**Background**

A supplier of handling equipment sells to builders of palletising cells, who mount its tools on their own robots. Their lines mix car wheel rims of many sizes. They need a pneumatic long-stroke parallel gripper that takes every rim from the outside with no changeover. Some builders will fit fingers of their own.

**Goals**

- Grip rims of 13 to 21 inches by the inboard flange, 365 to 574 mm across and 11 mm thick, up to 14.7 kg, without marking them.
- Stroke 150 mm and speed 215 mm/s per jaw; gripping force 2,200 N at 6 bar.
- Centre each rim between the jaws to 0.5 mm.
- Let a neighbouring station turn the gripped rim about its own axis.
- Keep hold when the air supply fails, and allow release by hand.
- Report the jaw position over the whole stroke.
- Fingers come off and return to the same place without setting.

**Constraints**

- 200 a year.
- Robot flange ISO 9409-1-160-6-M10; accelerations up to 10 m/s². Hoses and cable arrive through a hollow wrist or outside a plain one.
- Body no longer than 700 mm. Depth at most 260 mm over the controls, without hoses. Fingertips at most 800 mm below the robot flange. Mass at most 40 kg without the rim.
- Filtered air at 6 bar through 8 mm hoses; pressure parts must stand 8 bar. Signals at 24 V through a four-pole M8 plug.
- Dry factory hall; IP30.
- The maker has a general machine shop with sheet-metal work, grinding and gear cutting. It buys castings, forgings, extrusions, mouldings, heat treatment and coatings from regular suppliers.

# The design

**What the rim asks of the tool**

Four contact points, two per finger, centre a round flange. I put them 322 mm apart on each finger. At 1,100 N per finger, the smallest rim (contact axes 139 mm from the middle, 212 mm from the rim's centre) loads each point with 1,100 / (2 × 0.653) = 842 N. Weight and acceleration, 14.7 × 19.8 = 291 N, add 96 N to a lower one: about 940 N.

The largest rim is the easiest to shake loose. Even with the lowest grip worked out below, all four points stay loaded until the force across the grip reaches 1,860 × 161 / 273 = 1,097 N, over three times the 291 N.

**1. Two tracks side by side**

Jaws in one line need 2 × (184 + 150) + 32 = 700 mm with their end plates. That uses the whole allowance and leaves nothing for stops. Shorter jaws would raise the guide loads. So each jaw has its own track, 36 mm either side of the middle, and the jaws pass each other. The body is 630 mm long. The left half is the right half turned half round, so only the fingers are handed.

**2. Two pistons and an idle pinion**

One piston would need an 83 mm bore and would send half its force through the gearing all the time. Two pistons of 60 mm, each above its own jaw's track, leave the pinion only the difference between them. Closing uses the rod side: 2,626 mm² × 0.6 MPa = 1,576 N. A 50 mm bore gives 1,057 N, too little even without friction.

The pinion has module 2 and 20 teeth. With one jaw blocked while opening, its axle takes 2 × 1,696 = 3.4 kN. Its backlash of 0.15 mm per rack moves the centre by 0.08 mm at most.

**3. Guides for a long lever**

The rim pushes on the rollers 340 mm below the guide, and the piston pulls 65 mm above it: 1,100 × 0.340 + 1,516 × 0.065 = 473 N m. Each jaw has a hardened steel T-head, 40 × 10 × 184 mm, with 0.08 mm of play. It runs in a hard-anodised channel over bronze strips. If the load falls off evenly from the ends, each half carries 473 / 0.123 = 3.8 kN on about 92 × 24 mm, a mean of 1.7 MPa.

Friction settles the grip. With the load at the head's ends, 2 × 0.08 × 473 / 0.184 = 411 N is lost, and the seals take about 60 N. That leaves 1,105 N. The left jaw's track lies 75 mm from the rim's flange, and this sideways lever costs it another 70 N.

Service windows would weaken the deck that ties the outer guide to the middle rib. They start 170 mm from the middle, so 104 mm of deck remains between each window and the jaw slot. Threaded posts carry the rib from roof and cylinder block.

**4. Rods that only push and pull**

A rod held rigidly by the jaw would be bent by guide play. Each rod therefore clamps a bush that floats in the driver's eye, with 0.75 mm each side and 0.2 mm endwise. Rubber dampers end the stroke inside the cylinders.

**5. Fingers that bow round the rim**

The smallest flange reaches 182 mm from the middle, while the roller axes stand at 139 mm. A straight finger would run into the rim, so it bows outward. The bow is 40 mm thick and about 29 mm wide at its upper end. There the lower roller's 940 N has a lever of about 205 mm: 193 N m / 5,600 mm³ = 34 MPa. Aluminium 7075 keeps the hanging mass down. Two 12 mm sleeves in each foot bring a finger back to its place; two 14 mm ones place the foot on its jaw.

**6. Rollers, not pads**

Fixed V-pads would centre the rim but rub when it turns. Acetal rollers on bronze bushes turn with it and are softer than the rim. A 45° cone presses the flange against a disc, to keep the rim from sliding along its axis.

**7. Air, signals and robot side**

- A pilot-operated check valve in the closing line locks the air in when the supply fails; a guarded button bleeds it. The opening line runs straight through, so the blind sides stay vented through the robot's bistable 5/2 valve. A second check valve there would trap air that leaks past a piston on its larger face, which could open the jaws and drop the rim. The exhaust throttles sit between valve and cylinders, so their back pressure doesn't reach the valve.
- Valve and throttles sit on a manifold screwed to the cylinder block, with no hoses inside.
- At 215 mm/s the blind sides take 2 × 2,827 mm² × 215 mm/s = 1.2 l/s of compressed air. Passages in the block are at least 4.5 mm.
- A magnetic sensor with 160 mm range follows the rear piston. Its short lead ends in an M8 plug clipped to the manifold.
- The adapter has an 80 mm bore and a 32 × 10 mm way to the rear for a hollow wrist's lines. With a plain wrist they come straight to the rear.
- Rubber lips close the jaw slots; each jaw's pointed neck parts them.

**How the pieces are made**

- Housing and cylinder block: 6063 extrusions, milled and hard anodised. Their long sections are constant, and 200 a year suits an extrusion die.
- End plates, adapter, manifold, feet, flanges and fingers: milled aluminium. Too few are needed for forging dies.
- Jaws: milled 42CrMo4, T-head induction hardened and ground.
- Racks and pinion: cut and hardened. Axle: turned, hardened, ground.
- Drivers, roller bosses and pinion cover: milled steel. Guide strips: milled bronze.
- Covers and lip bars: laser-cut 5052; the covers are bent.
- Plugs, glands, pistons, rods, bushes, hubs and caps: turned.
- Rollers: turned acetal with milled teeth.
- Bought: seals, needle bearing, rings, magnets, valve, throttles, fittings, sensor and screws.

Where two dowels place the block, a strip or a rack, one sits in a round hole and the other in a slot, so spacing errors don't matter.

**Order of assembly**

1. Fit the cylinders and test them for leaks.
2. Slide the block into the housing, lift it to its shoulders, pin and screw it.
3. Screw the posts up until they touch; lock them.
4. Fit the outer strips and lips, then push in each jaw with rack and driver. Screw on the rods.
5. With both jaws at their open stops, insert the pinion from below. This times them. Fit the inner strips.
6. Grease; fit covers, end plates, manifold and sensor. The valve's check belongs over the closing port: with the jaws closed and the supply vented, they must not yield to a pull by hand.
7. Add feet, fingers and rollers.
8. Bolt the adapter to the robot, then the gripper to it by four M8 screws.

For new seals, remove end plates and blank covers, and unscrew the rods from their drivers; plugs, pistons and glands then come out. The sensor changes from outside.

**Check against the brief**

- Rim sizes: met. The jaws can close 4.7 mm further than a 13 inch rim needs, and a 21 inch rim enters with nearly 4 mm clear.
- 14.7 kg at 10 m/s²: met across the grip, on the sum above. The rim's overhang behind its flange, and pull along its axis onto the cones, are to be tested.
- Stroke: met, 150 mm.
- Gripping force: missed, by about 3% at best (1,105 + 1,034 = 2,139 N). If the load spreads along the T-head as in the pressure sum, about 1,860 N remain, 15% short. To be measured. The bores must grow to 66 mm: 1,860 × (66² − 16²) / (60² − 16²) = 2,280 N, under 4% to spare, so the guides' friction, taken as 0.08, must be measured before this size is fixed. Guides and fingers then carry 23% more, the cylinder block must be laid out anew round the bores, and the housing must grow taller, as the block has only 1 mm to the roof and to the racks.
- Speed: to be tested.
- Centring: to be tested. Backlash gives 0.08 mm. Guide play lets a finger tilt by 0.08 × 340 / 184 = 0.15 mm, which moves the centre by half as much if one tilts alone.
- No marks, and turning in the grip: to be tested. Acetal may also flatten if a rim is held for long: 940 N on the 4 mm flat of the modelled flange gives a contact peak of about 90 MPa, and about 100 MPa with the larger bores. Such a line contact yields only at some 1.7 times acetal's yield strength of 65 MPa, or 110 MPa, but acetal creeps below that. If the test leaves flats, the rollers need a stronger plastic or larger drums.
- Hold without supply: to be tested; it depends on leakage past the seals. Air leaking past a piston escapes through the vented opening line, so the grip fades with time, but no air drives the jaws open. A rim can still fall in the end. How long it must be held is to be asked of the buyer; if the seals can't do that, the closing line needs a reservoir behind the check valve.
- Release by hand: the guarded button bleeds the closing sides. The pull that then parts the jaws is to be measured, with the rim held up.
- Position signal: met, 160 mm range over 150 mm.
- Finger exchange: met by the sleeves. With 0.03 mm of play in each seat, a finger returns within 0.1 mm, against the 0.5 mm allowed for centring.
- Builders' own fingers: they fit the jaw's four M10 threads and two 14 mm sleeves. The load and length they may have must still be worked out.
- Robot flange, hoses and plug: met, with six M10 screws on a 160 mm circle, 8 mm fittings and a four-pole M8 plug. Line routing: there is room for the lines; the hoses' bend inside a hollow wrist is to be tested.
- Size: met. Body 630 mm, depth 232 mm, fingertips 701 mm below the flange. The taller body will use some of the 99 mm left there.
- Mass: the pieces add up to 34.6 kg; the larger bores will add to that. To be weighed.
- 8 bar: met on paper with the 60 mm bores, open with 66 mm. Valve, throttles and fittings are rated for 10 bar. The thinnest wall, 1.9 mm beside a screw's pilot hole, sees 0.8 × 30 / 1.9 = 13 MPa. The larger bores reach 3 mm further and would break into that hole, so the new block's walls have to be worked out. Each block is leak-tested.
- IP30: to be tested with the 2.5 mm probe.
- 200 a year: the processes chosen suit it, but it isn't shown until the machine hours are added up; not costed.

The deck is 7 mm thick. At 5 mm its fatigue stress would be about 50 MPa at 6 bar, and 61 MPa with the larger bores, near the 70 MPa or so that 6063 endures before hard anodising lowers it. Bending falls with the square of the thickness, to 61 × (5 / 7)² = 31 MPa. The T-heads give up the 2 mm: at 10 mm thick, they bend under 1.9 kN a side with only 1,900 × 9 / 1,530 = 11 MPa. The deck's stress is only an estimate, still to be tested. A crack there could drop a finger with the rim, so the deck must pass an endurance test.

A weak spot still open: the end plates' dowels need round holes, because they hold the channel walls at their distance, so some plates will need fitting by hand. Either the holes get tolerances that rule this out, or the plates' blind dowel holes are made through holes, so that each plate can be reamed together with its housing.

**Rims that could slip or fall**

The model that follows still has the 60 mm bores. They hold up its release, because the extrusion dies can't be cut until their size is settled; so do the deck's endurance test and the open holding time, because a rim could fall.

design.py (build123d, millimetres) builds the pieces and their assembly, and ends with product, the parts list, where each made piece names the folder of its shop programs. Its other words: bodies: what moves as one, the first standing still; joins: how the copies of a body hold; joints: a tree, each at 0 in the pose drawn; after: joints that move first; stops: copies that meet at the end of a range; couples: gears, screws, belts and cables; order: each copy with the way it comes from, and how far; show: about six seconds of the product at work; stands: false if it is held, hung or bolted down; mounted: what a wall, door or bench holds; comes_out: pulls right out; bends: pressed aside as the other moves; part_of: the larger machine; carries: the load of its use; yearly: how many are made in a year; spec: the ratings, loads, sizes and flows of such a product; drives: what moves each axis; tools: tool points with their payload; harnesses: wires and cables with their ends, holds and runs, cut to length. Part 1 of 3:

FILE: design.py
"""Pneumatic long-stroke parallel gripper for wheel rims of 13 to 21 inches.

Two pistons drive two jaws in side-by-side sliding guides; racks and an idle pinion keep them centred.
The left half is the right half turned 180 degrees about the upright axis, so both share every piece but the fingers.
"""
from math import acos, cos, degrees, hypot, pi, radians, sin, sqrt, tan
from typing import NamedTuple

from build123d import *


UP, DOWN, RIGHT, LEFT, BACK, FRONT = (0, 0, 1), (0, 0, -1), (1, 0, 0), (-1, 0, 0), (0, 1, 0), (0, -1, 0)
ABOVE, BELOW = (Align.CENTER, Align.CENTER, Align.MIN), (Align.CENTER, Align.CENTER, Align.MAX)
PITCH = {2.5: 0.45, 3: 0.5, 4: 0.7, 5: 0.8, 6: 1, 8: 1.25, 10: 1.5}
CLEAR = {3: 3.4, 4: 4.5, 5: 5.5, 6: 6.6, 8: 9, 10: 11}
COUNTERBORE = {4: (8, 4.5), 5: (10, 5.5), 6: (11, 6.5), 8: (15, 9), 10: (18, 11)}
LEAD_IN, REAM_STOCK, REAM_RUN_OUT, PRESS, SLIP = 0.3, 0.2, 1, 0.04, 0.03
DOWEL_FLOAT, DOWEL_PLAY = 0.5, 0.04  # a dowel's room in a slot: each way along it, and in all across it


class Holes(NamedTuple):
    """A pattern of like holes: their mouths, the way into the metal, and drill, flat, tap, ream, pocket, seat, sink or slot."""
    at: list
    way: tuple
    d: float
    depth: float
    kind: str = "drill"
    through: bool = False
    fine: float = 0

    @property
    def pitch(self):
        return self.fine or PITCH[self.d]

    def places(self, depth=0.0):
        """A location in each hole, so far under its mouth, with z pointing out."""
        return [Plane(Vector(p) + Vector(self.way) * depth, z_dir=-Vector(self.way)).location for p in self.at]

    def floors(self):
        return self.places(self.depth)


def grid(xs, ys, zs):
    return [(x, y, z) for x in xs for y in ys for z in zs]


def both(size):
    return (-size, size)


def level(spots, z):
    return [(p[0], p[1], z) for p in spots]


def polar(radius, angle):
    return (radius * cos(radians(angle)), radius * sin(radians(angle)))


def bolt_circle(d, count, start=0):
    return [polar(d / 2, start + 360 * k / count) for k in range(count)]


def twice(spots):
    """These places and the ones half a turn round."""
    return [*spots, *((-p[0], -p[1], *p[2:]) for p in spots)]


def mirrored(half):
    return [*half, *((-p[0], *p[1:]) for p in reversed(half))]


def oblong(x0, x1, y0, y1, r=0):
    return [(x0, y0, r), (x1, y0, r), (x1, y1, r), (x0, y1, r)]


def counterbored(at, way, screw, thickness, sunk=None):
    """Clearance holes and counterbores for ISO 4762 screws."""
    d, depth = COUNTERBORE[screw]
    return Holes(at, way, CLEAR[screw], thickness, through=True), Holes(at, way, d, sunk or depth, "pocket")


def hole_and_slot(dowels, slot_depth=None):
    """Seats for two dowels: a reamed hole places the piece on the first, and a slot that points at that hole clocks it on the second."""
    fixed, free = map(Vector, dowels.at)
    ends = [tuple(free + (free - fixed).normalized() * shift) for shift in both(DOWEL_FLOAT)]
    return dowels._replace(at=dowels.at[:1]), Holes(ends, dowels.way, dowels.d + DOWEL_PLAY, slot_depth or dowels.depth, "slot")


# ---- Body. Heights run from its top face, x and y from its middle.
BODY_L, BODY_W, BODY_H = 630, 184, 120
STROKE, POSE, TRACK_Y = 150, 3, 36  # on a 17 inch rim the jaws stand POSE outside mid-stroke
CLOSED, OPENED = -STROKE / 2 - POSE, STROKE / 2 - POSE  # 4 to spare on a 13 inch rim, and 4 round a 21 inch rim as it comes in
END_T, SHEET_T, BEND_R = 16, 1.5, 1.5
HOUSING_X, SIDE_Y = BODY_L / 2 - END_T, BODY_W / 2
ROOF_Z, WALL_Y = -SHEET_T, SIDE_Y - SHEET_T
CEILING_Z, SHOULDER_Z, DECK_Z, GUIDE_TOP_Z, GUIDE_Z = -5, -16, -94, -101, -111
ROOM_Y, WEB_Y, RIB_Y, ROOF_RIB_Y, PORT_BOSS_R = 75, 78, 70, 8, 6
GUIDE_W, GUIDE_PLAY, SLOT_W = 40, 0.08, 16
FUNNEL, FUNNEL_L = 1, 3  # lead-in at the ends of the guide channels
WINDOW_WALL = 3  # parts each service window from the open groove behind the skirt
WINDOW_FROM, WINDOW_TO, SLOT_END_R = 170, 277, 7.5  # the deck between jaw slot and service window ties the outer guide to the middle rib
SILL_R = 10  # the lower corners of the rear window, which carry the rear guide
LEDGE_Z, COVER_Z, COVER_Y, EAR_X, EAR_Z = -106, -103, 54, 258, -108
END_SCREW_Y, END_SCREW_ZS, END_TOP_YS, END_TOP_Z = 82, (-19, -44, -69, -94), (-63, 0, 63), -9.5
END_SCREWS = [(y, z) for y in both(END_SCREW_Y) for z in END_SCREW_ZS] + [(y, END_TOP_Z) for y in END_TOP_YS]
END_PINS = [(0, -103), (-63, -103)]  # one in each wall of the channel whose slot runs out at this end
END_STEP_H, END_STEP_DEPTH = 2.5, 1
COVER_SCREW_X, COVER_SMALL_X, COVER_SCREW_Z = 282, 268, -102.5
MOUNT_X, MOUNT_Y = 130, 80
MOUNTS, MOUNT_SLEEVES = [(x, y) for x in both(MOUNT_X) for y in both(MOUNT_Y)], twice([(MOUNT_X, 66)])
STAY_X, SPACER_X = 200, 66  # threaded posts carry the rib between the guides
POST_D, POST_THREAD, POST_PITCH, POST_THREAD_L, POST_RANGE, POST_SLOT = 10.5, 12, 1, 12, 1, 2
POST_WASHER, POST_WELL = (17, 6.4, 3), 7  # DIN 6340
SLEEVE_L, SLEEVE_SEAT, SMALL_SLEEVE_D, LARGE_SLEEVE_D = 8, 4.2, 12, 14

# ---- Cylinders
BORE_D, ROD_D, AXIS_Z, BLOCK_X, BARREL_R, BARREL_FLANK = 60, 16, -41, 110, 35, 40
LUG_Y, VALLEY_Z, KEEL_Y, KEEL_Z, FLAT_Z = 74, -17, 8, AXIS_Z - BARREL_R, -67
BLOCK_SCREW_Y, BLOCK_PIN_X = 68.5, 96
BLOCK_SCREWS, BLOCK_PINS = [(x, y) for x in (-62, 0, 62) for y in both(BLOCK_SCREW_Y)], twice([(BLOCK_PIN_X, BLOCK_SCREW_Y)])
MOUTH_D, RING_GROOVE_D, RING_GROOVE_W, RING_EDGE, RING_T = 62, 65, 2.15, 4.5, 2  # DIN 472, 62 x 2
GLAND_FLANGE, GLAND_SPIGOT, GLAND_RELIEF, RELIEF_D, NOSE_D = 3.5, 8, 4, 48, 34
PLUG_L = GLAND_FLANGE + GLAND_SPIGOT + GLAND_RELIEF
RING_PLAY = 0.25  # under each flange, so that the ring snaps in over it; the air holds gland and plug against their rings
GLAND_L, MOUTH_L = PLUG_L + RING_T + RING_EDGE, RING_EDGE + RING_T + GLAND_FLANGE + RING_PLAY
CHAMBER_X = BLOCK_X - GLAND_L
GLAND_GROOVE, ROD_GROOVE, PULL_GROOVE = (56, 6.3, 9.7), (24, 13.5, 19.5), (31, 18, 20.5)  # root diameter, from, to
BUSH_D, BUSH_L, GLAND_BORE, WIPER_BORE = 18, 10, 16.4, 19
DAMPER_D, DAMPER_BORE, DAMPER_T, DAMPER_SEAT = 34, 20, 3, 2
PISTON_D, PISTON_L, MAGNET_D, MAGNET_BORE, MAGNET_T = 59.6, 24, 57, 44, 4
SEAL_GROOVE, BAND_GROOVE = (51, 6, 11.5), (57, 13, 21)
ROD_SPIGOT, ROD_THREAD, ROD_THREAD_L, ROD_FLATS, ROD_FLAT_L = 3, 10, 19, 14, 6
ROD_RELIEF, STUD_SEAL_D = (7.7, -3, 0), 10.2  # an O-ring in the thread's relief parts the two chambers
AIR_D, CLOSE_GALLERY, OPEN_GALLERY = 5, (0, -25), (0, -56)  # y and z of each gallery
STOPPER_D, STOPPER_PITCH, STOPPER_L = 8, 1, 8  # DIN 906, M8 x 1 taper
PORT_X, PORT_Z, PORT_D, TRANSFER_SLANT = 88, -31, 6, 30
UNDERCUT_W, SEAL_RAMP = 7, 30  # the ports open in an undercut with ramps, where no seal touches their edges
RAMP_L = (MOUTH_D - BORE_D) / 2 / tan(radians(SEAL_RAMP))
T_SLOT_Z, T_SLOT_MOUTH, T_SLOT_W, T_SLOT_LIP, T_SLOT_DEPTH = -57, 5, 6.5, 1.5, 6  # T-slot for cylinder sensors

# ---- Air controls and sensor, in a window of the rear wall
MANIFOLD_X, MANIFOLD_W, MANIFOLD_T, MANIFOLD_ROW, MANIFOLD_SCREW_XS = 104, 28, 27, 9, (-73, -50, 50, 73)
VALVE_L, VALVE_W, VALVE_H, VALVE_PORT_X, VALVE_SCREW_X = 84, 26, 20, 24, 37
G14_D, G14_PITCH = 13.157, 1.337  # ISO 228 G1/4
THROTTLE_D, THROTTLE_PITCH, THROTTLE_THREAD_L, THROTTLE_L, THROTTLE_NOSE_D = 14, 1, 7, 24.5, 10
THROTTLE_GROOVE, THROTTLE_ROOM, DUCT_DEPTH = (7.6, -22.5, -20.5), 18, 13.5
PORT_RING, PORT_RECESS = (11, 2), (14.8, 1.5)  # the recess grips its ring by 0.2, and squeezes it by a quarter
SENSOR_X = (PISTON_L - MAGNET_T) / 2  # the middle of the rear magnet's travel
SENSOR_L, SENSOR_W, SENSOR_H, SENSOR_SCREW_X = 173, 14, 11, 80
SENSOR_PLUG_D, SENSOR_PLUG_L, P_CLIP_X, P_CLIP_ARM, P_CLIP_W, P_CLIP_T = 9.5, 26, -50, 13, 10, 1
SLOT_COVER_L, SLOT_COVER_GRIP = 12, 0.3  # a bonded length of cover strip shuts each end of the T-slot

# ---- Jaws, racks and pinion
JAW_X, JAW_L, JAW_W, JAW_H, JAW_Z = 112, 184, 58, 16, -143
NECK_W, SPINE_W, JAW_POCKET_DEPTH, JAW_FILLET, JAW_STEP_DEPTH, GRIND = 10, 14, 12, 0.5, 1, 0.2
PROW_FROM, PROW_TO, SPINE_X = 66, 86, 82  # the neck is pointed like a boat, and parts the slot lips
RUN_IN, RUN_IN_L = 0.6, 3  # at both ends of each sliding face
HEAD_LOW, HEAD_HIGH = GUIDE_Z - JAW_Z + GUIDE_PLAY / 2, GUIDE_TOP_Z - JAW_Z - GUIDE_PLAY / 2
JAW_SCREW_X, JAW_SCREW_Y, GREASE_X, LAND_Y = 46, 15, 68, (SLOT_W + GUIDE_W) / 4
JAW_SCREWS, JAW_SLEEVES = [(x, y) for x in both(JAW_SCREW_X) for y in both(JAW_SCREW_Y)], twice([(JAW_SCREW_X, JAW_SCREW_Y)])
JAW_POCKETS = [oblong(-35, 35, -25, 25, 6.5), *(oblong(57 * i, 88 * i, 7 * j, 25 * j, 6.5) for i in both(1) for j in both(1))]
MODULE, TEETH, PRESSURE_ANGLE, FACE_W, BACKLASH = 2, 20, 20, 16, 0.15
PITCH_R, RACK_Z = MODULE * TEETH / 2, DECK_Z + 1
SPINE_TOP = RACK_Z - JAW_Z
RACK_GAPS, RACK_HALF, RACK_W, RACK_PITCH_Y = 29, 92, 16, TRACK_Y - PITCH_R
TAIL_FROM, TAIL_TO = 130, 150  # the rack widens where it takes the driver's moment
RACK_SCREW_XS, RACK_PIN_XS = (-56, 0, 56), both(30)  # from the jaw's middle
RACK_SLOT_DEPTH = 10.5  # for the dowel further from the teeth
DRIVER_X, DRIVER_L, DRIVER_W, DRIVER_T, DRIVER_FOOT, DRIVER_CROWN = 199, 38, 22, 12, 12, 11
DRIVER_SCREW_XS, DRIVER_FILLET, KEY_FROM, KEY_TO, KEY_H = (20, 31), 2, 2, 12, 3
DRIVER_AXIS = AXIS_Z - RACK_Z - FACE_W
COUPLING_D, COUPLING_HEAD_D, COUPLING_HEAD_T, COUPLING_WASHER = 12, 21, 4, (24, 8.4, 2)  # the washer is ISO 7093
FLOAT_SIDE, FLOAT_END = 0.75, 0.2  # the rod's screw clamps only the bush, which floats in the driver's eye
COUPLING_L = DRIVER_T + FLOAT_END + COUPLING_HEAD_T
PINION_ROOM_D, NEEDLE_D, AXLE_D, THRUST_D, THRUST_T = 46, 18, 12, 26, 1  # needle bearing HK 1216-2RS and washers AS 1226
NEEDLE_SEAT_D, NEEDLE_TRACK_D = NEEDLE_D - 0.02, AXLE_D - 0.01  # N6 and h6 for the drawn cup
CARRIER_PILOT_D = PINION_ROOM_D - 0.08
CARRIER_X, CARRIER_Y, CARRIER_T, CARRIER_PILOT, CARRIER_H = 41, 15.5, 7, 15, RACK_Z - GUIDE_Z - THRUST_T
AXLE_HEAD_D, AXLE_HEAD_T, PINION_PLAY, CLIP_GROOVE_D, CLIP_T = 15, 3, 0.3, 9, 1.1  # DIN 6799
CLIP_Z = CARRIER_H + FACE_W + 2 * THRUST_T + PINION_PLAY
AXLE_L = CLIP_Z + 3.5
STRIP_L, STRIP_W, STRIP_T, STRIP_SCREW_Y, STRIP_PIN_X, GREASE_PITCH = 372, 26, 6, 19, 60, 24
STRIP_SCREW_XS = sorted(x for size in (30, 78, 120, 160) for x in both(size))  # each lies clear of the jaw at one end of its stroke
STRIP_YS = [-TRACK_Y + y for y in both(SLOT_W / 2 + STRIP_SCREW_Y)]
LIP_T, LIP_REBATE, LIP_SEAT, LIP_BLADE, LIP_GAP, LIP_BAR_T = 1.2, 1, 7, 10, 0.4, 2.5
BLANK_SCREWS = [(-283, -9), (-176, -9), (-83, -9), (-283, -63), (-83, -63)]
TAB_X, TAB_W, TAB_H = JAW_X - STRIP_L / 2 - 0.5, 44, 12  # the blank cover's tab shuts the inner end of the jaw slot

# ---- Adapter, with the robot's flange to ISO 9409-1-160-6-M10
ADAPTER_L, ADAPTER_T = 288, 20
FLANGE_PCD, PILOT_D, PILOT_BORE, PILOT_SEAT, PILOT_H = 160, 100, 90, 3, 9
WELL_Z = ADAPTER_T - PILOT_SEAT
HOSE_BORE, HOSE_WAY_W, HOSE_WAY_H = 80, 32, 10  # hoses and cable of a hollow wrist come out at the rear

# ---- Fingers and rollers. A finger's outline runs from the point midway between its rollers.
GRIP_Z, ROLLER_X, ROLLER_Z = -446, 212, 161
FOOT_T, FOOT_TOE, FOOT_Y = 20, -62, TRACK_Y + JAW_W / 2
FLANGE_FROM, FLANGE_TO, FLANGE_T, COVE_R, COVE_LAND = -100, 4, 16, 8, 1.5
FINGER_T, ROOT_Z = 40, JAW_Z - FOOT_T - FLANGE_T - GRIP_Z
FINGER_FACE = (FINGER_T - 2 * SLIP) / 2
FLANGE_SCREW_XS, FLANGE_SCREW_Y, FLANGE_SLEEVE_Y = (-82, -20), 48, 28
FLANGE_SCREWS = [(x, y) for x in FLANGE_SCREW_XS for y in both(FLANGE_SCREW_Y)]
FLANGE_SLEEVES = list(zip(FLANGE_SCREW_XS, both(FLANGE_SLEEVE_Y)))
ROOT_SCREWS, ROOT_PIN_X = [(x, y) for x in (-60, -12) for y in both(10)], -36
FINGER = [(FLANGE_TO, ROOT_Z), (FLANGE_TO, 212, 20), (63, 137, 12), (63, 102, 15), (88, 62, 30), (88, -70, 30), (46, -122, 15),
          (46, -164, 30), (-27, -238, 9), (-61, -214, 9), (0, -113, 8), (30, -103, 20), (58, -57, 30), (58, 55, 30), (38, 86, 20),
          (2, 95, 8), (-55, 181, 15), (-55, 220, 35), (-76, 254, 35), (FLANGE_FROM, ROOT_Z - 3), (FLANGE_FROM, ROOT_Z)]
RECESS, RECESS_DEPTH = [(22, 247), (-49, 230, 6.5), (-39, 194, 6.5), (40, 194)], 3  # on the right finger it lies behind
TIP_T, TIP_STEP = 12, [(32, -211, 11), (-52, -148, 11), (-88, -215, 11), (-28, -260, 11)]  # the tip is thinned from behind
BOSS_ANGLE, BOSS_L, BOSS_W, BOSS_H, TONGUE_T, BOSS_ROOM_D = 53, 50, 44, 14, 3, 72
BOSS_SCREWS = [(41, y) for y in both(11.5)]
ROLLER_D, ROLLER_ROOT_D, ROLLER_TEETH, TOOTH_TIP, TOOTH_GAP_R, DISC_T = 108, 82, 30, 1.6, 2.2, 8
DRUM_D, HUB_D, HUB_L, HUB_BORE, ROLLER_BORE = 60, 46, 19, 19, 24
RIM_FLANGE_T, RIM_FLANGE_R = 11, 4
COLLAR_D, COLLAR_CONE = 70, 5  # the collar's 45 degree cone wedges the rim's flange against the toothed disc
COLLAR_T = round(HUB_L - RIM_FLANGE_T + RIM_FLANGE_R * (1 - tan(pi / 8)) - COLLAR_CONE, 2)
JOURNAL_D, BUSH_FLANGE_D, BUSH_FLANGE_T, ROLLER_BUSH_L, END_PLAY = 15, 26, 2, 21.5, 0.2
SPIGOT_D, SPIGOT_L, STUD_D, STUD_L, HEX_AF, HEX_H = 12, 11, 10, 27, 19, 5
CAP_D, CAP_T, CAP_PILOT, CAP_SCREWS = 52, 10, 1.5, bolt_circle(35, 3, 90)

# ---- The workpiece: a 17 x 7.5 inch rim, as radius and depth from its inboard face
RIM_R, RIM_AWAY = hypot(ROLLER_X, ROLLER_Z) - DRUM_D / 2, 300
RIM_Y = -(FINGER_FACE + TONGUE_T + END_PLAY / 2 + BUSH_FLANGE_T + HUB_L)
RIM = [(229, 0, 2), (RIM_R, 0, 3), (RIM_R, RIM_FLANGE_T, RIM_FLANGE_R), (218, RIM_FLANGE_T, 6),
       (218, 32), (220, 36, 6), (210, 50, 20), (203, 118, 20), (192, 136, 10),
       (192, 160, 8), (214, 170, 6), (220, 178, 6), (218, 183), (218, 202, 6), (RIM_R, 203, 4), (RIM_R, 214, 3), (226, 214, 3),
       (208, 204, 10), (170, 208, 60), (70, 200, 30), (36, 196, 3), (36, 186), (26, 186), (26, 180), (29, 178), (29, 160), (31, 158),
       (69, 158, 2), (73, 172, 6), (90, 180, 20), (172, 186, 10), (184, 168, 10), (185, 134, 14), (196, 116, 20), (203, 48, 20),
       (211, 32, 20), (212, 8, 8), (226, 4, 3)]
RIM_WINDOW, SPOKES, WHEEL_BOLTS = [(79, -31, 10), (161, -61, 12), (176, 0, 160), (161, 61, 12), (79, 31, 10), (84, 0, 80)], 6, bolt_circle(112, 5, 90)


# ---- Outlines, as (x, y, corner radius)
def housing_section(stock=0.0):
    """The outside of the extrusion; stock is what the guide faces carry before they are milled."""
    bosses = [p for z in END_SCREW_ZS[1:3] for p in ((WEB_Y, z + PORT_BOSS_R, 2), (END_SCREW_Y + PORT_BOSS_R, z + PORT_BOSS_R, 5),
                                                    (END_SCREW_Y + PORT_BOSS_R, z - PORT_BOSS_R, 5), (WEB_Y, z - PORT_BOSS_R, 2))]
    upper, lower = END_SCREW_ZS[0] - PORT_BOSS_R, END_SCREW_ZS[-1] + PORT_BOSS_R
    outer, inner = TRACK_Y + GUIDE_W / 2 - stock, TRACK_Y - GUIDE_W / 2 + stock
    return mirrored([(WALL_Y, ROOF_Z, 2), (WALL_Y, upper, 1), (WEB_Y, upper, 2), *bosses, (WEB_Y, lower, 2), (WALL_Y, lower, 1),
                     (WALL_Y, LEDGE_Z), (SIDE_Y, LEDGE_Z, 0.5), (SIDE_Y, -BODY_H, 1), (88, -BODY_H, 1), (88, -111, 1), (80, -108, 1),
                     (80, GUIDE_TOP_Z, 0.5), (RIB_Y, GUIDE_TOP_Z, 1), (RIB_Y, GUIDE_Z - stock), (outer, GUIDE_Z - stock),
                     (outer, GUIDE_TOP_Z - stock), (inner, GUIDE_TOP_Z - stock), (inner, GUIDE_Z - stock)])


def block_section():
    """The outside of the cylinders' extrusion: two barrels with lugs and a keel, and at the rear a flat with the T-slot."""
    crown, slope = AXIS_Z + BARREL_R / cos(radians(BARREL_FLANK)), tan(radians(BARREL_FLANK))
    chine = BARREL_R * tan(pi / 8)
    top = [(TRACK_Y - (crown - VALLEY_Z) / slope, VALLEY_Z, 1), (TRACK_Y, crown, BARREL_R),
           (TRACK_Y + (crown - SHOULDER_Z) / slope, SHOULDER_Z, 1), (LUG_Y, SHOULDER_Z)]
    keel = [(TRACK_Y - chine, KEEL_Z, 30), (KEEL_Y, KEEL_Z + TRACK_Y - chine - KEEL_Y, 2), (KEEL_Y, KEEL_Z, 1)]
    slot = mirrored([(T_SLOT_MOUTH / 2, 0), (T_SLOT_MOUTH / 2, T_SLOT_LIP), (T_SLOT_W / 2, T_SLOT_LIP), (T_SLOT_W / 2, T_SLOT_DEPTH)])
    rear = [*((LUG_Y - depth, T_SLOT_Z + z) for z, depth in slot), (LUG_Y, FLAT_Z, 1),
            (TRACK_Y + chine + FLAT_Z - KEEL_Z, FLAT_Z, 3), (TRACK_Y + chine, KEEL_Z, 25)]
    front = [(LUG_Y, -34, 2), (TRACK_Y + BARREL_R, -37, 2), (TRACK_Y + BARREL_R, KEEL_Z, BARREL_R)]
    return [*top, *rear, *keel, *((-y, *rest) for y, *rest in reversed(top + front + keel))]


HOUSING_ROOM = mirrored([(ROOF_RIB_Y, SHOULDER_Z, 1), (ROOF_RIB_Y, CEILING_Z, 2), (51.5, CEILING_Z, 3), (62.5, SHOULDER_Z, 2),
                         (ROOM_Y, SHOULDER_Z, 0.5), (ROOM_Y, DECK_Z, 3)])
REAR_WINDOW = mirrored([(MANIFOLD_X + 2, T_SLOT_Z - SENSOR_W / 2 - 1.5, SILL_R), (MANIFOLD_X + 2, PORT_Z + MANIFOLD_W / 2 + 2, 4.5)])
FUNNELS = [[(end * (HOUSING_X + x), track + side * (GUIDE_W / 2 + FUNNEL * (1 + x / FUNNEL_L)))
            for x, side in ((-FUNNEL_L, -1), (FUNNEL_L, -1), (FUNNEL_L, 1), (-FUNNEL_L, 1))] for end, track in twice([(1, -TRACK_Y)])]
DECK_SLOT = oblong(JAW_X + CLOSED - JAW_L / 2 - 8, HOUSING_X + 20, -TRACK_Y - SLOT_W / 2, -TRACK_Y + SLOT_W / 2, SLOT_END_R)
DECK_WINDOW = oblong(-WINDOW_TO, -WINDOW_FROM, WINDOW_WALL - RIB_Y, -TRACK_Y + GUIDE_W / 2 - 2, 6.5)
CARRIER_SEAT = oblong(*both(CARRIER_X + 0.2), *both(TRACK_Y - SLOT_W / 2))
EAR_RELIEF = oblong(EAR_X - 1, HOUSING_X + 10, EAR_Z - 0.5, COVER_Z + 5, 3.5)
SIDE_COVER = [(-COVER_Y, 0), (-SIDE_Y, 0, BEND_R + SHEET_T), (-SIDE_Y, EAR_Z), (-WALL_Y, EAR_Z), (-WALL_Y, ROOF_Z, BEND_R), (-COVER_Y, ROOF_Z)]
COVER_X = HOUSING_X - 0.2
COVER_EDGE = mirrored([(EAR_X, COVER_Z, 1), (EAR_X, EAR_Z, 3.5), (COVER_X, EAR_Z)])
TAB_ROOT = TAB_X - BEND_R - SHEET_T
BLANK_COVER = oblong(-COVER_X, TAB_ROOT, -86.5, 0, 2)
BLANK_TAB = [(TAB_ROOT - 1, SHEET_T), (TAB_X, SHEET_T, BEND_R + SHEET_T), (TAB_X, SHEET_T - TAB_H), (TAB_X - SHEET_T, SHEET_T - TAB_H),
             (TAB_X - SHEET_T, 0, BEND_R), (TAB_ROOT - 1, 0)]
END_PLATE = mirrored([(COVER_Y - 3, ROOF_Z, 6.5), (COVER_Y + 1, 0), (SIDE_Y - 2, 0), (SIDE_Y, -2), (SIDE_Y, 2 - BODY_H), (SIDE_Y - 2, -BODY_H)])
END_POCKET, END_POCKET_DEPTH = oblong(-72, 72, -96, -19, 8.5), 13
END_STEP = oblong(*both(SIDE_Y + 10), -BODY_H - 10, END_STEP_H - BODY_H)
HEAD_Y = (GUIDE_W - GUIDE_PLAY) / 2
JAW_PLAN, JAW_SPINE_PLAN = oblong(*both(JAW_L / 2), *both(JAW_W / 2)), oblong(*both(SPINE_X), *both(SPINE_W / 2), 3)
JAW_NECK = mirrored([(PROW_FROM, -NECK_W / 2, 40), (PROW_TO, 0, 1), (PROW_FROM, NECK_W / 2, 40)])
JAW_HEAD = mirrored([(SLOT_W / 2 - 1, HEAD_LOW - GRIND), (SLOT_W / 2 - 1, HEAD_LOW), (HEAD_Y, HEAD_LOW), (HEAD_Y, HEAD_HIGH),
                     (SLOT_W / 2 - 0.3, HEAD_HIGH), (SLOT_W / 2 - 0.3, HEAD_HIGH + GRIND)])


def run_ins(low, high):
    """The four wedges that come off the ends of two opposite sliding faces; the first two corners of each lie on its slope."""
    return [[(end * (JAW_L / 2 + x * RUN_IN_L), face + way * rise * RUN_IN) for x, rise in ((-2, 1), (1, -2), (1, 1))]
            for end in both(1) for face, way in ((low, -1), (high, 1))]


LAND_RUN_INS, FLANK_RUN_INS = run_ins(HEAD_LOW, HEAD_HIGH), run_ins(*both(HEAD_Y))
JAW_STEP = oblong(-JAW_L / 2 - 8, FOOT_TOE - 1, *both(JAW_W / 2 + 8))  # the other jaw's foot passes under it
RACK_TAIL = [(TAIL_FROM, RACK_W / 2, 20), (TAIL_TO, DRIVER_W / 2, 20), (DRIVER_X + DRIVER_L, DRIVER_W / 2, 0)]
RACK = [(-RACK_HALF, -RACK_W / 2), *((x, -y, r) for x, y, r in RACK_TAIL), *reversed(RACK_TAIL), (RACK_HALF, RACK_W / 2, 8.5),
        (RACK_HALF, RACK_PITCH_Y + MODULE), (-RACK_HALF, RACK_PITCH_Y + MODULE)]
KEYWAY = oblong(DRIVER_X + KEY_FROM, DRIVER_X + KEY_TO, *both(RACK_W))
DRIVER = [(0, 0), (KEY_FROM + SLIP / 2, 0), (KEY_FROM + SLIP / 2, -KEY_H), (KEY_TO - SLIP / 2, -KEY_H), (KEY_TO - SLIP / 2, 0), (DRIVER_L, 0),
          (DRIVER_L, DRIVER_FOOT), (DRIVER_T, DRIVER_FOOT, DRIVER_FILLET), (DRIVER_T, DRIVER_AXIS + DRIVER_CROWN), (0, DRIVER_AXIS + DRIVER_CROWN)]
CARRIER = oblong(*both(CARRIER_X), *both(CARRIER_Y), 2)
ADAPTER, HOSE_WAY = oblong(*both(ADAPTER_L / 2), *both(SIDE_Y), 1), oblong(*both(HOSE_WAY_W / 2), 20, SIDE_Y + 12)
MANIFOLD = oblong(*both(MANIFOLD_X), *both(MANIFOLD_W / 2), 3)
FOOT = [(FOOT_TOE, -FOOT_Y, 1), (JAW_L / 2, -FOOT_Y, 1), (JAW_L / 2, FOOT_Y, 1), (0, FOOT_Y, 1), (0, JAW_W - FOOT_Y, 8.5), (FOOT_TOE, JAW_W - FOOT_Y, 1)]
FLANGE = oblong(FLANGE_FROM, FLANGE_TO, *both(FOOT_Y))
CHEEK_Y = FINGER_T / 2 + COVE_LAND
BOSS = [(-BOSS_W / 2, -BOSS_W / 2, 20), (BOSS_L, -BOSS_W / 2, 10), (BOSS_L, BOSS_W / 2, 10), (-BOSS_W / 2, BOSS_W / 2, 20)]


def tooth_gap():
    """One gap of a toothed roller, lying along x: a round root, and flanks that run out past the tips."""
    centre, tip = ROLLER_ROOT_D / 2 + TOOTH_GAP_R, Vector(polar(ROLLER_D / 2, 180 / ROLLER_TEETH - degrees(TOOTH_TIP / ROLLER_D)))
    reach = tip - Vector(centre, 0)
    flank = radians(reach.get_angle(Vector(1, 0))) + acos(TOOTH_GAP_R / reach.length) - pi / 2
    apex, end = centre - TOOTH_GAP_R / sin(flank), ROLLER_D / 2 + 1
    return [(end, (end - apex) * tan(flank)), (apex, 0, TOOTH_GAP_R), (end, (apex - end) * tan(flank))]


def transfer(end, bore_y, gallery):
    """A passage from one end of a bore to a gallery, drilled aslant through the bore's open mouth."""
    across = Vector(0, gallery[0] - bore_y, gallery[1] - AXIS_Z)
    way = across.normalized() * cos(radians(TRANSFER_SLANT)) - Vector(end * sin(radians(TRANSFER_SLANT)), 0, 0)
    wall = Vector(end * PORT_X, bore_y, AXIS_Z) + across.normalized() * MOUTH_D / 2
    return Holes([tuple(wall - way * 2)], tuple(way), AIR_D - 0.5, (across.length - MOUTH_D / 2) / cos(radians(TRANSFER_SLANT)) + 2)


# ---- Hole patterns
RIB_T = DECK_Z - GUIDE_Z
STRIP_SCREWS = twice([(JAW_X + x, y) for x in STRIP_SCREW_XS for y in STRIP_YS])
ON_CARRIER = [p for p in STRIP_SCREWS if abs(p[0]) < CARRIER_X and abs(p[1]) < CARRIER_Y]
THROUGH_CARRIER = [p for p in ON_CARRIER if abs(p[0]) > PINION_ROOM_D / 2]
CARRIER_SCREWS = [(x, -y) for x, y in THROUGH_CARRIER]
ROOF_T = ROOF_Z - SHOULDER_Z
ROOF_SCREWS = counterbored(level(twice([(STAY_X, 0)]), ROOF_Z), DOWN, 6, ROOF_T)
BLOCK_SUNK = counterbored(level(BLOCK_SCREWS, ROOF_Z), DOWN, 6, ROOF_T, 8.5)
POST_WELLS = Holes(level(twice([(STAY_X, 0)]) + twice([(SPACER_X, 0)]), GUIDE_Z), UP, POST_WASHER[0] + 0.5, POST_WELL, "pocket")
POST_TAPS = Holes(POST_WELLS.at, UP, POST_THREAD, RIB_T, "tap", True, POST_PITCH)
SKIRT_HOLE, COVER_PINHOLE = Holes([(-15, -SIDE_Y, -116)], BACK, 3, 4, through=True), Holes([(235, -SIDE_Y, -8)], BACK, 3, SHEET_T, through=True)
HOUSING_TOP = [*ROOF_SCREWS, *BLOCK_SUNK, Holes(level(BLOCK_PINS, ROOF_Z), DOWN, 6, ROOF_T, "ream", True),
               Holes(level(twice([(STAY_X, 0)]), ROOF_Z), DOWN, 14, 1.5, "pocket"),
               Holes(level(MOUNTS, ROOF_Z), DOWN, 8, 15, "tap"), Holes(level(MOUNT_SLEEVES, ROOF_Z), DOWN, SMALL_SLEEVE_D, SLEEVE_SEAT, "seat")]
STRIP_PINS = Holes(twice(grid([JAW_X + x for x in both(STRIP_PIN_X)], STRIP_YS, [GUIDE_Z])), UP, 5, 13, "ream")
HOUSING_BOTTOM = [POST_WELLS, POST_TAPS, STRIP_PINS,
                  Holes(level([p for p in STRIP_SCREWS if p not in ON_CARRIER], GUIDE_Z), UP, 5, RIB_T, "tap", True),
                  Holes(level(THROUGH_CARRIER + CARRIER_SCREWS, GUIDE_Z + CARRIER_T), UP, 5, RIB_T - CARRIER_T, "tap", True),
                  Holes(level(twice(BLANK_SCREWS), GUIDE_Z), UP, 4, 8, "tap"),
                  Holes([(0, 0, GUIDE_Z + CARRIER_T)], UP, PINION_ROOM_D, RIB_T - CARRIER_T, "seat", True)]
FIXTURE_HOLES = [Holes(grid(both(MOUNT_X), [0], [ROOF_Z]), DOWN, CLEAR[6], ROOF_Z - SHOULDER_Z, through=True),
                 Holes(grid(both(MOUNT_X), [0], [GUIDE_Z]), UP, CLEAR[6], RIB_T, through=True)]  # bolt the housing to the mill
COVER_TAPS = [Holes(grid(both(x), [-WALL_Y], [COVER_SCREW_Z]), BACK, d, 11.5, "tap", True) for x, d in ((COVER_SCREW_X, 6), (COVER_SMALL_X, 4))]
HOUSING_END = [Holes([(HOUSING_X, y, z) for y, z in END_SCREWS], LEFT, 6, 13, "tap"), Holes([(HOUSING_X, y, z) for y, z in END_PINS], LEFT, 6, 8.5, "ream")]
COVER_MOUNTS = [Holes(grid(both(MOUNT_X), [-MOUNT_Y], [0]), DOWN, CLEAR[8], SHEET_T, through=True),
                Holes(level(MOUNT_SLEEVES[1:], 0), DOWN, SMALL_SLEEVE_D + 1, SHEET_T, through=True)]
COVER_HOLES = [Holes([(x, -SIDE_Y, z) for x, _, z in taps.at], BACK, CLEAR[taps.d], SHEET_T, through=True) for taps in COVER_TAPS]
BLANK_HOLES = Holes(level(BLANK_SCREWS, 0), UP, CLEAR[4], SHEET_T, through=True)
END_PLATE_SCREWS = counterbored(level(END_SCREWS, END_T), DOWN, 6, END_T)
END_PLATE_PINS = Holes(level(END_PINS, 0), UP, 6, 8, "ream")
END_PLATE_EDGES = [Holes([(SIDE_Y, -58, END_T / 2)], LEFT, 5, 8, "tap"), Holes([(-SIDE_Y, -58, END_T / 2)], RIGHT, 5, 8, "tap"),
                   Holes([(40, ROOF_Z, END_T / 2)], FRONT, 4, 8, "tap")]  # for brackets
BLOCK_PIN_SEATS = Holes(level(BLOCK_PINS, SHOULDER_Z), DOWN, 6, 7, "ream")
BLOCK_TOP = [Holes(level(BLOCK_SCREWS, SHOULDER_Z), DOWN, 6, 11.5, "tap"), *hole_and_slot(BLOCK_PIN_SEATS)]
BLOCK_BOTTOM = [Holes(grid(both(SPACER_X), [0], [KEEL_Z]), UP, 6, 11, "tap"), Holes([(0, 0, KEEL_Z)], UP, THRUST_D + 4, 5.5, "pocket")]
BLOCK_REAR = [Holes(grid(MANIFOLD_SCREW_XS, [LUG_Y], [PORT_Z + MANIFOLD_ROW]), FRONT, 4, 8.6, "tap"),
              Holes(grid(both(PORT_X), [LUG_Y], [PORT_Z]), FRONT, PORT_D, 11, through=True)]
GALLERY_TAPS = [Holes([(end * BLOCK_X, *g) for g in (CLOSE_GALLERY, OPEN_GALLERY)], (-end, 0, 0), STOPPER_D, STOPPER_L + 1.5, "tap", fine=STOPPER_PITCH)
                for end in (1, -1)]
BORE_MOUTHS = [Holes(grid([end * BLOCK_X], both(TRACK_Y), [AXIS_Z]), (-end, 0, 0), MOUTH_D, MOUTH_L, "seat") for end in (1, -1)]
TRANSFERS = [transfer(end, y, CLOSE_GALLERY if end * y < 0 else OPEN_GALLERY) for end in (1, -1) for y in both(TRACK_Y)]
JAW_FACE = [Holes(level(JAW_SCREWS, 0), UP, 10, JAW_H, "tap", True), Holes(level(JAW_SLEEVES, 0), UP, LARGE_SLEEVE_D, SLEEVE_SEAT, "seat")]
JAW_SPINE = [Holes(grid(RACK_SCREW_XS, [0], [SPINE_TOP]), DOWN, 6, 12.5, "tap"), Holes(grid(RACK_PIN_XS, [0], [SPINE_TOP]), DOWN, 6, 10, "ream")]
# Each end of a jaw has a nipple, whose grease rises through the neck to both flanks and to all four lands
NIPPLE_TAPS = [Holes([(end * JAW_L / 2, 0, JAW_H / 2)], (-end, 0, 0), 6, 8, "tap") for end in (1, -1)]
GREASE_FEEDS = [taps._replace(d=5, depth=JAW_L / 2 - GREASE_X + 3, kind="drill") for taps in NIPPLE_TAPS]
GREASE_RISERS = Holes(grid(both(GREASE_X), [0], [SPINE_TOP]), DOWN, 4.2, SPINE_TOP - JAW_H / 2)
RISER_TAPS = GREASE_RISERS._replace(d=5, depth=6.5, kind="tap")
GREASE_WAYS = Holes(grid(both(GREASE_X), [GUIDE_W / 2], [(HEAD_LOW + HEAD_HIGH) / 2]), FRONT, 3.8, GUIDE_W, through=True)
GREASE_OUTLETS = Holes(grid(both(GREASE_X), both(LAND_Y), [HEAD_HIGH + GRIND]), DOWN, 5, HEAD_HIGH - HEAD_LOW + 2 * GRIND, through=True)
RACK_SCREWS = counterbored(grid([JAW_X + x for x in RACK_SCREW_XS], [0], [FACE_W]), DOWN, 6, FACE_W)
RACK_HOLES = [*RACK_SCREWS, Holes(grid([DRIVER_X + x for x in DRIVER_SCREW_XS], [0], [FACE_W]), DOWN, 6, FACE_W, "tap", True)]
RACK_PIN_SEATS = hole_and_slot(Holes(grid([JAW_X + x for x in RACK_PIN_XS], [0], [0]), UP, 6, FACE_W, "ream", True), RACK_SLOT_DEPTH)
DRIVER_SCREWS = Holes(grid(DRIVER_SCREW_XS, [0], [DRIVER_FOOT]), DOWN, CLEAR[6], DRIVER_FOOT, through=True)
DRIVER_EYE = Holes([(DRIVER_T, 0, DRIVER_AXIS)], LEFT, COUPLING_D + 2 * FLOAT_SIDE, DRIVER_T, through=True)
ROD_L = DRIVER_X - FLOAT_END - COUPLING_WASHER[2] - POSE - PISTON_L / 2 + ROD_SPIGOT
PULL_TAP = Holes([(0, 0, PLUG_L)], DOWN, 6, 7, "tap")
ROD_TAP = Holes([(0, 0, ROD_L)], DOWN, 8, 16, "tap")
CARRIER_SUNK = counterbored(level(CARRIER_SCREWS, 0), UP, 5, CARRIER_T)
CARRIER_SUNK = CARRIER_SUNK[0], CARRIER_SUNK[1]._replace(d=9.5, depth=5.2)
CARRIER_HOLES = [*CARRIER_SUNK, Holes(level(THROUGH_CARRIER, 0), UP, CLEAR[5], CARRIER_T, through=True),
                 Holes(level([p for p in ON_CARRIER if p not in THROUGH_CARRIER], 0), UP, 5, CARRIER_H, "tap", True),
                 Holes([(0, 0, 0)], UP, AXLE_HEAD_D + 0.5, AXLE_HEAD_T, "pocket")]
CARRIER_BORE = Holes([(0, 0, CARRIER_H)], DOWN, AXLE_D, CARRIER_H, "ream", True)
ADAPTER_SCREWS = counterbored(level(MOUNTS, ADAPTER_T), DOWN, 8, ADAPTER_T)
ROBOT_PIN = Holes([(0, -FLANGE_PCD / 2, ADAPTER_T)], DOWN, 10, 12, "ream")
ADAPTER_BORES = [Holes([(0, 0, ADAPTER_T)], DOWN, PILOT_D, PILOT_SEAT, "seat"), Holes([(0, 0, WELL_Z)], DOWN, HOSE_BORE, WELL_Z, "seat", True)]
ADAPTER_TOP = [*ADAPTER_SCREWS, ROBOT_PIN]
ROBOT_SCREWS = counterbored(level(bolt_circle(FLANGE_PCD, 6), 0), UP, 10, ADAPTER_T)
ADAPTER_BOTTOM = [Holes(level(MOUNT_SLEEVES, 0), UP, SMALL_SLEEVE_D, SLEEVE_SEAT - SHEET_T, "seat"), *ROBOT_SCREWS]
MANIFOLD_SUNK = counterbored(grid(MANIFOLD_SCREW_XS, [-MANIFOLD_ROW], [MANIFOLD_T]), DOWN, 4, MANIFOLD_T)
VALVE_PORTS = Holes(grid(both(VALVE_PORT_X), [0], [MANIFOLD_T]), DOWN, 8, DUCT_DEPTH + 4, "flat")
VALVE_TAPS = Holes(grid(both(VALVE_SCREW_X), both(MANIFOLD_ROW), [MANIFOLD_T]), DOWN, 4, 11.5, "tap")
P_CLIP_TAP = Holes([(P_CLIP_X, MANIFOLD_ROW, MANIFOLD_T)], DOWN, 4, 11.5, "tap")
THROTTLE_TAPS = Holes(grid(both(PORT_X), [0], [MANIFOLD_T]), DOWN, THROTTLE_D, THROTTLE_THREAD_L + 1.5, "tap", fine=THROTTLE_PITCH)
THROTTLE_ROOMS = Holes(THROTTLE_TAPS.at, DOWN, THROTTLE_D - THROTTLE_PITCH, THROTTLE_ROOM, "flat")
THROTTLE_SEATS = Holes(level(THROTTLE_TAPS.at, MANIFOLD_T - THROTTLE_ROOM), DOWN, THROTTLE_NOSE_D, MANIFOLD_T - THROTTLE_ROOM, "ream", True)
PORT_RECESSES = [Holes(level(THROTTLE_TAPS.at, 0), UP, *PORT_RECESS, "pocket"), Holes(VALVE_PORTS.at, DOWN, *PORT_RECESS, "pocket")]
MANIFOLD_FACE = [*MANIFOLD_SUNK, VALVE_PORTS, VALVE_TAPS, P_CLIP_TAP, THROTTLE_TAPS, THROTTLE_ROOMS, PORT_RECESSES[1]]
DUCT_TAPS = [Holes([(end * MANIFOLD_X, 0, MANIFOLD_T - DUCT_DEPTH)], (-end, 0, 0), STOPPER_D, STOPPER_L + 1.5, "tap", fine=STOPPER_PITCH) for end in (1, -1)]
DUCTS = [Holes(taps.at, taps.way, STOPPER_D - STOPPER_PITCH, MANIFOLD_X - VALVE_PORT_X) for taps in DUCT_TAPS]
FOOT_SCREWS = counterbored([(x, y - TRACK_Y, 0) for x, y in JAW_SCREWS], UP, 10, FOOT_T)
FOOT_TOP = Holes([(x, y - TRACK_Y, FOOT_T) for x, y in JAW_SLEEVES], DOWN, LARGE_SLEEVE_D, SLEEVE_SEAT, "seat")
FOOT_BOTTOM = [*FOOT_SCREWS, Holes([(x + ROLLER_X - JAW_X, y, 0) for x, y in FLANGE_SCREWS], UP, 8, 14, "tap"),
               Holes([(x + ROLLER_X - JAW_X, y, 0) for x, y in FLANGE_SLEEVES], UP, SMALL_SLEEVE_D, SLEEVE_SEAT, "seat")]
FLANGE_SUNK = counterbored(level(FLANGE_SCREWS, 0), UP, 8, FLANGE_T, 8)
ROOT_SUNK = counterbored(level(ROOT_SCREWS, FLANGE_T), DOWN, 8, FLANGE_T)
FLANGE_SEATS = Holes(level(FLANGE_SLEEVES, FLANGE_T), DOWN, SMALL_SLEEVE_D, SLEEVE_SEAT, "seat")
FLANGE_TOP = [*ROOT_SUNK, FLANGE_SEATS, Holes([(ROOT_PIN_X, 0, FLANGE_T)], DOWN, 8, FLANGE_T, "ream", True)]
ROOT_PIN = Holes([(ROOT_PIN_X, ROOT_Z, 0)], FRONT, 8, 12, "ream")
FINGER_ROOT = [Holes([(x, ROOT_Z, z) for x, z in ROOT_SCREWS], FRONT, 8, 20, "tap"), ROOT_PIN]
BOSS_PLACES = [Location((0, way * ROLLER_Z), -way * BOSS_ANGLE) for way in (1, -1)]
BOSS_SUNK = counterbored(level(BOSS_SCREWS, BOSS_H), DOWN, 6, BOSS_H)
BOSS_EYE = Holes([(0, 0, TONGUE_T)], DOWN, SPIGOT_D, TONGUE_T, "ream", True)
HUB_TAPS = Holes(level(CAP_SCREWS, HUB_L), DOWN, 5, HUB_L, "tap", True)
ROLLER_HOLES = Holes(level(CAP_SCREWS, HUB_L + DISC_T), DOWN, CLEAR[5], DISC_T, through=True)
CAP_SUNK = counterbored(level(CAP_SCREWS, CAP_T), DOWN, 5, CAP_T)

def roller_holes(side):
    """Seats and threads for two rollers, in the face of a finger toward +z (1) or -z (-1); last, the axles' core holes from behind."""
    face, way = side * FINGER_FACE, (0, 0, -side)
    axles = grid([0], both(ROLLER_Z), [face])
    screws = [tuple(round(c, 2) for c in (place * Pos(x, y, face)).position) for place in BOSS_PLACES for x, y in BOSS_SCREWS]
    return [Holes(axles, way, SPIGOT_D, SPIGOT_L - TONGUE_T + 0.5, "seat"), Holes(screws, way, 6, 14.5, "tap"),
            Holes(axles, way, STUD_D, STUD_L, "tap"), Holes(level(axles, -face), (0, 0, side), STUD_D - PITCH[STUD_D], FINGER_T - STUD_L)]


def half_turn(holes):
    return holes._replace(at=twice(holes.at)[len(holes.at):], way=twice([holes.way])[1])


# ---- Turned profiles, as (diameter, z) with z rising
def barrel(d, z0, z1, start=LEAD_IN, end=LEAD_IN):
    """One diameter from z0 to z1, with a chamfer at either end; a negative chamfer opens a bore."""
    return [*([(d - 2 * start, z0)] if start else []), (d, z0 + abs(start)), (d, z1 - abs(end)), *([(d - 2 * end, z1)] if end else [])]


PLUG_OUTSIDE = [*barrel(RELIEF_D, 0, GLAND_RELIEF, end=0), *barrel(BORE_D - 0.06, GLAND_RELIEF, PLUG_L - GLAND_FLANGE, 0.6, 0),
                *barrel(MOUTH_D - 0.1, PLUG_L - GLAND_FLANGE, PLUG_L, 0)]
DAMPER_RECESS = barrel(DAMPER_D + 0.4, 0, DAMPER_SEAT, -LEAD_IN, 0)
GLAND_OUTSIDE = [*PLUG_OUTSIDE, *barrel(NOSE_D, PLUG_L, GLAND_L, 0, 0.5)]
GLAND_INSIDE = [*DAMPER_RECESS, *barrel(BUSH_D, DAMPER_SEAT, DAMPER_SEAT + BUSH_L, -0.5, 0),
                *barrel(GLAND_BORE, DAMPER_SEAT + BUSH_L, ROD_GROOVE[1], 0, 0), *barrel(WIPER_BORE, ROD_GROOVE[1], GLAND_L, 0, -0.5)]
UNDERCUT = [(BORE_D, -UNDERCUT_W / 2 - RAMP_L), *barrel(MOUTH_D, *both(UNDERCUT_W / 2), 0, 0), (BORE_D, UNDERCUT_W / 2 + RAMP_L)]
COUPLING_OUTSIDE = [*barrel(COUPLING_HEAD_D, 0, COUPLING_HEAD_T), *barrel(COUPLING_D, COUPLING_HEAD_T, COUPLING_L, 0)]
COUPLING_INSIDE = barrel(COUPLING_WASHER[1], 0, COUPLING_L, 0, 0)
PISTON_OUTSIDE = [*barrel(MAGNET_BORE - 0.1, 0, MAGNET_T, end=0), *barrel(PISTON_D, MAGNET_T, PISTON_L, 0.5, 0.5)]
PISTON_THREAD_L = PISTON_L - ROD_SPIGOT + ROD_RELIEF[1]
PISTON_INSIDE = [*barrel(ROD_THREAD, 0, PISTON_THREAD_L, 0, 0), *barrel(STUD_SEAL_D, PISTON_THREAD_L, PISTON_L - ROD_SPIGOT, 0, -LEAD_IN),
                 *barrel(ROD_D, PISTON_L - ROD_SPIGOT, PISTON_L, 0, -LEAD_IN)]
ROD_OUTSIDE = [*barrel(ROD_THREAD, -ROD_THREAD_L, 0, 1, 0), *barrel(ROD_D - SLIP, 0, ROD_L, 0.6, 0.6)]
PINION_OUTSIDE, PINION_INSIDE = barrel(2 * (PITCH_R + MODULE), 0, FACE_W, 0.5, 0.5), barrel(NEEDLE_SEAT_D, 0, FACE_W, -0.5, -0.5)
AXLE_OUTSIDE = [*barrel(AXLE_HEAD_D, 0.2, AXLE_HEAD_T), *barrel(AXLE_D + PRESS, AXLE_HEAD_T, CARRIER_H - 0.5, 0, 0),
                *barrel(NEEDLE_TRACK_D, CARRIER_H, AXLE_L, 0, 0.5)]
CLIP_GROOVE, AXLE_RELIEF = (CLIP_GROOVE_D, CLIP_Z, CLIP_Z + CLIP_T + 0.05), (AXLE_D - 0.6, AXLE_HEAD_T, AXLE_HEAD_T + 1.5)
JOURNAL_L = ROLLER_BUSH_L + END_PLAY
ROLLER_AXLE = [*barrel(STUD_D, -STUD_L, -SPIGOT_L, 1, 0), *barrel(SPIGOT_D - SLIP, -SPIGOT_L, 0, end=0), *barrel(JOURNAL_D - 0.08, 0, JOURNAL_L, 0, 0)]
STUD_RELIEF, SPIGOT_RELIEF = (7.7, -SPIGOT_L - 3, -SPIGOT_L), (SPIGOT_D - 0.6, -2, 0)
ROLLER_BUSH_OUTSIDE = [*barrel(BUSH_FLANGE_D, 0, BUSH_FLANGE_T), *barrel(HUB_BORE + 0.05, BUSH_FLANGE_T, ROLLER_BUSH_L, 0, 0.5)]
ROLLER_BUSH_INSIDE = barrel(JOURNAL_D, 0, ROLLER_BUSH_L, -0.5, -0.5)
HUB_OUTSIDE, HUB_INSIDE = barrel(HUB_D - 0.08, 0, HUB_L, 0.6, 0.6), barrel(HUB_BORE, 0, HUB_L, -0.6, -LEAD_IN)
ROLLER_OUTSIDE = [*barrel(COLLAR_D, 0, COLLAR_T, 0.5, 0), *barrel(DRUM_D, COLLAR_T + COLLAR_CONE, HUB_L, 0, 0),
                  *barrel(ROLLER_D, HUB_L, HUB_L + DISC_T, 0, 0)]
ROLLER_INSIDE = [*barrel(HUB_D, 0, HUB_L, -0.5, 0), *barrel(ROLLER_BORE, HUB_L, HUB_L + DISC_T, 0, -0.5)]
CAP_OUTSIDE = [*barrel(ROLLER_BORE - 0.1, -CAP_PILOT, 0, end=0), *barrel(CAP_D, 0, CAP_T, end=0.8)]
PILOT_OUTSIDE = [*barrel(PILOT_D + 0.09, 0, PILOT_SEAT, 0.5, 0), *barrel(PILOT_D - SLIP, PILOT_SEAT + 0.5, PILOT_H, 0, 1)]
PILOT_INSIDE = barrel(PILOT_BORE, 0, PILOT_H, -0.5, -0.5)
POST_Z = GUIDE_Z + POST_WELL + POST_RANGE
STAY_L, SPACER_L = SHOULDER_Z - POST_Z, KEEL_Z - POST_Z
STAY_TAPS = [Holes([(0, 0, STAY_L)], DOWN, 6, 14, "tap"), Holes([(0, 0, 0)], UP, 6, 12, "tap")]
POST_DRIVE = oblong(*both(POST_THREAD), *both(POST_SLOT / 2))


def post_profile(length):
    return [*barrel(POST_THREAD, 0, POST_THREAD_L, 0.6, (POST_THREAD - POST_D) / 2), *barrel(POST_D, POST_THREAD_L, length, 0)[1:]]


def sleeve_profiles(d):
    return barrel(d - SLIP, 0, SLEEVE_L), barrel(d - 3.5, 0, SLEEVE_L, 0, 0)


# ---- Features
def outline(corners, plane=Plane.XY):
    """A sketch through corners (x, y), each rounded by its third number."""
    with BuildSketch(plane) as sketch:
        with BuildLine():
            Polyline([c[:2] for c in corners], close=True)
        make_face()
        for corner in corners:
            if len(corner) > 2 and corner[2]:
                fillet(sketch.vertices().sort_by_distance((*corner[:2], 0))[0], corner[2])
    return sketch.sketch


def raised(corners, start, end, plane=Plane.XY, mode=Mode.ADD):
    """Extrudes an outline between two heights over a plane."""
    extrude(outline(corners, plane.offset(start)), amount=end - start, dir=plane.z_dir, mode=mode)


def pocket(corners, start, end, plane=Plane.XY):
    raised(corners, start, end, plane, Mode.SUBTRACT)


def turned(outside, inside=()):
    """Revolves a profile about z."""
    inside = inside or [(0, outside[0][1]), (0, outside[-1][1])]
    revolve(outline([(d / 2, z) for d, z in [*outside, *reversed(inside)]], Plane.XZ), Axis.Z)


def groove(root_d, start, end, open_d):
    """A square groove from its root out, or in, to open_d."""
    revolve(outline(oblong(root_d / 2, open_d / 2, start, end), Plane.XZ), Axis.Z, mode=Mode.SUBTRACT)


def dowel_slot(ends):
    """A blind slot between two centres, with a lead-in."""
    start, end = map(Vector, ends.at)
    for width, depth, taper in ((ends.d, ends.depth, 0), (ends.d + 2 * LEAD_IN, LEAD_IN, 45)):
        with BuildSketch(Plane((start + end) / 2, x_dir=end - start, z_dir=ends.way)) as mouth:
            SlotCenterToCenter((end - start).length, width)
        extrude(mouth.sketch, amount=depth, taper=taper, mode=Mode.SUBTRACT)


def drill(*patterns):
    """Cuts hole patterns. Threads are plain; blind threads and reamed holes have their pilot hole under them."""
    for holes in patterns:
        if holes.kind == "slot":
            dowel_slot(holes)
            continue
        r = holes.d / 2
        with Locations(holes.places()):
            if holes.kind == "sink":
                Cone(r - holes.depth, r, holes.depth, align=BELOW, mode=Mode.SUBTRACT)
                continue
            Cylinder(r, holes.depth, align=BELOW, mode=Mode.SUBTRACT)
            if holes.kind in ("ream", "seat"):
                Cone(r, r + LEAD_IN, LEAD_IN, align=BELOW, mode=Mode.SUBTRACT)
            if holes.kind == "tap" and not holes.through:
                Cylinder(r - holes.pitch / 2, holes.depth + 2.5 * holes.pitch, align=BELOW, mode=Mode.SUBTRACT)
            if holes.kind == "ream" and not holes.through:
                Cylinder(r - REAM_STOCK / 2, holes.depth + REAM_RUN_OUT, align=BELOW, mode=Mode.SUBTRACT)


def hexagon(across, start, end, mode=Mode.ADD):
    raised(bolt_circle(across / cos(pi / 6), 6), start, end, mode=mode)


def opposite(corners):
    return twice(corners)[len(corners):]


# ---- Made pieces
def make_housing():
    with BuildPart() as housing:
        raised(housing_section(), *both(HOUSING_X), Plane.YZ)
        pocket(HOUSING_ROOM, *both(HOUSING_X), Plane.YZ)
        pocket(REAR_WINDOW, -SIDE_Y, 0.5 - ROOM_Y, Plane.XZ)
        for funnel in FUNNELS:
            pocket(funnel, GUIDE_Z, GUIDE_TOP_Z)
        for opening in (DECK_SLOT, DECK_WINDOW):
            pocket(opening, GUIDE_Z, DECK_Z + 1)
            pocket(opposite(opening), GUIDE_Z, DECK_Z + 1)
        pocket(CARRIER_SEAT, GUIDE_Z, GUIDE_Z + CARRIER_T)
        for relief in (EAR_RELIEF, [(-x, z, r) for x, z, r in EAR_RELIEF]):
            pocket(relief, WALL_Y, SIDE_Y, Plane.XZ)
            pocket(relief, -SIDE_Y, -WALL_Y, Plane.XZ)
        drill(*HOUSING_TOP, *HOUSING_BOTTOM, *FIXTURE_HOLES, SKIRT_HOLE, *COVER_TAPS, *HOUSING_END, *map(half_turn, COVER_TAPS + HOUSING_END))
    return housing.part


def make_end_plate():
    with BuildPart() as plate:
        raised(END_PLATE, 0, END_T)
        pocket(END_POCKET, 0, END_POCKET_DEPTH)
        pocket(END_STEP, END_T - END_STEP_DEPTH, END_T)
        drill(*END_PLATE_SCREWS, END_PLATE_PINS, *END_PLATE_EDGES)
    return plate.part


def long_cover():
    raised(SIDE_COVER, *both(COVER_X), Plane.YZ)
    raised([*COVER_EDGE[:3], (COVER_X, 1), (-COVER_X, 1), *COVER_EDGE[3:]], 0, BODY_W, Plane.XZ, Mode.INTERSECT)
    drill(*COVER_MOUNTS, *COVER_HOLES)


def make_side_cover():
    with BuildPart() as cover:
        long_cover()
        drill(COVER_PINHOLE)
    return cover.part


def make_rear_cover():
    with BuildPart() as cover:
        long_cover()
        pocket(REAR_WINDOW, WALL_Y, SIDE_Y, Plane.XZ)
    return cover.part
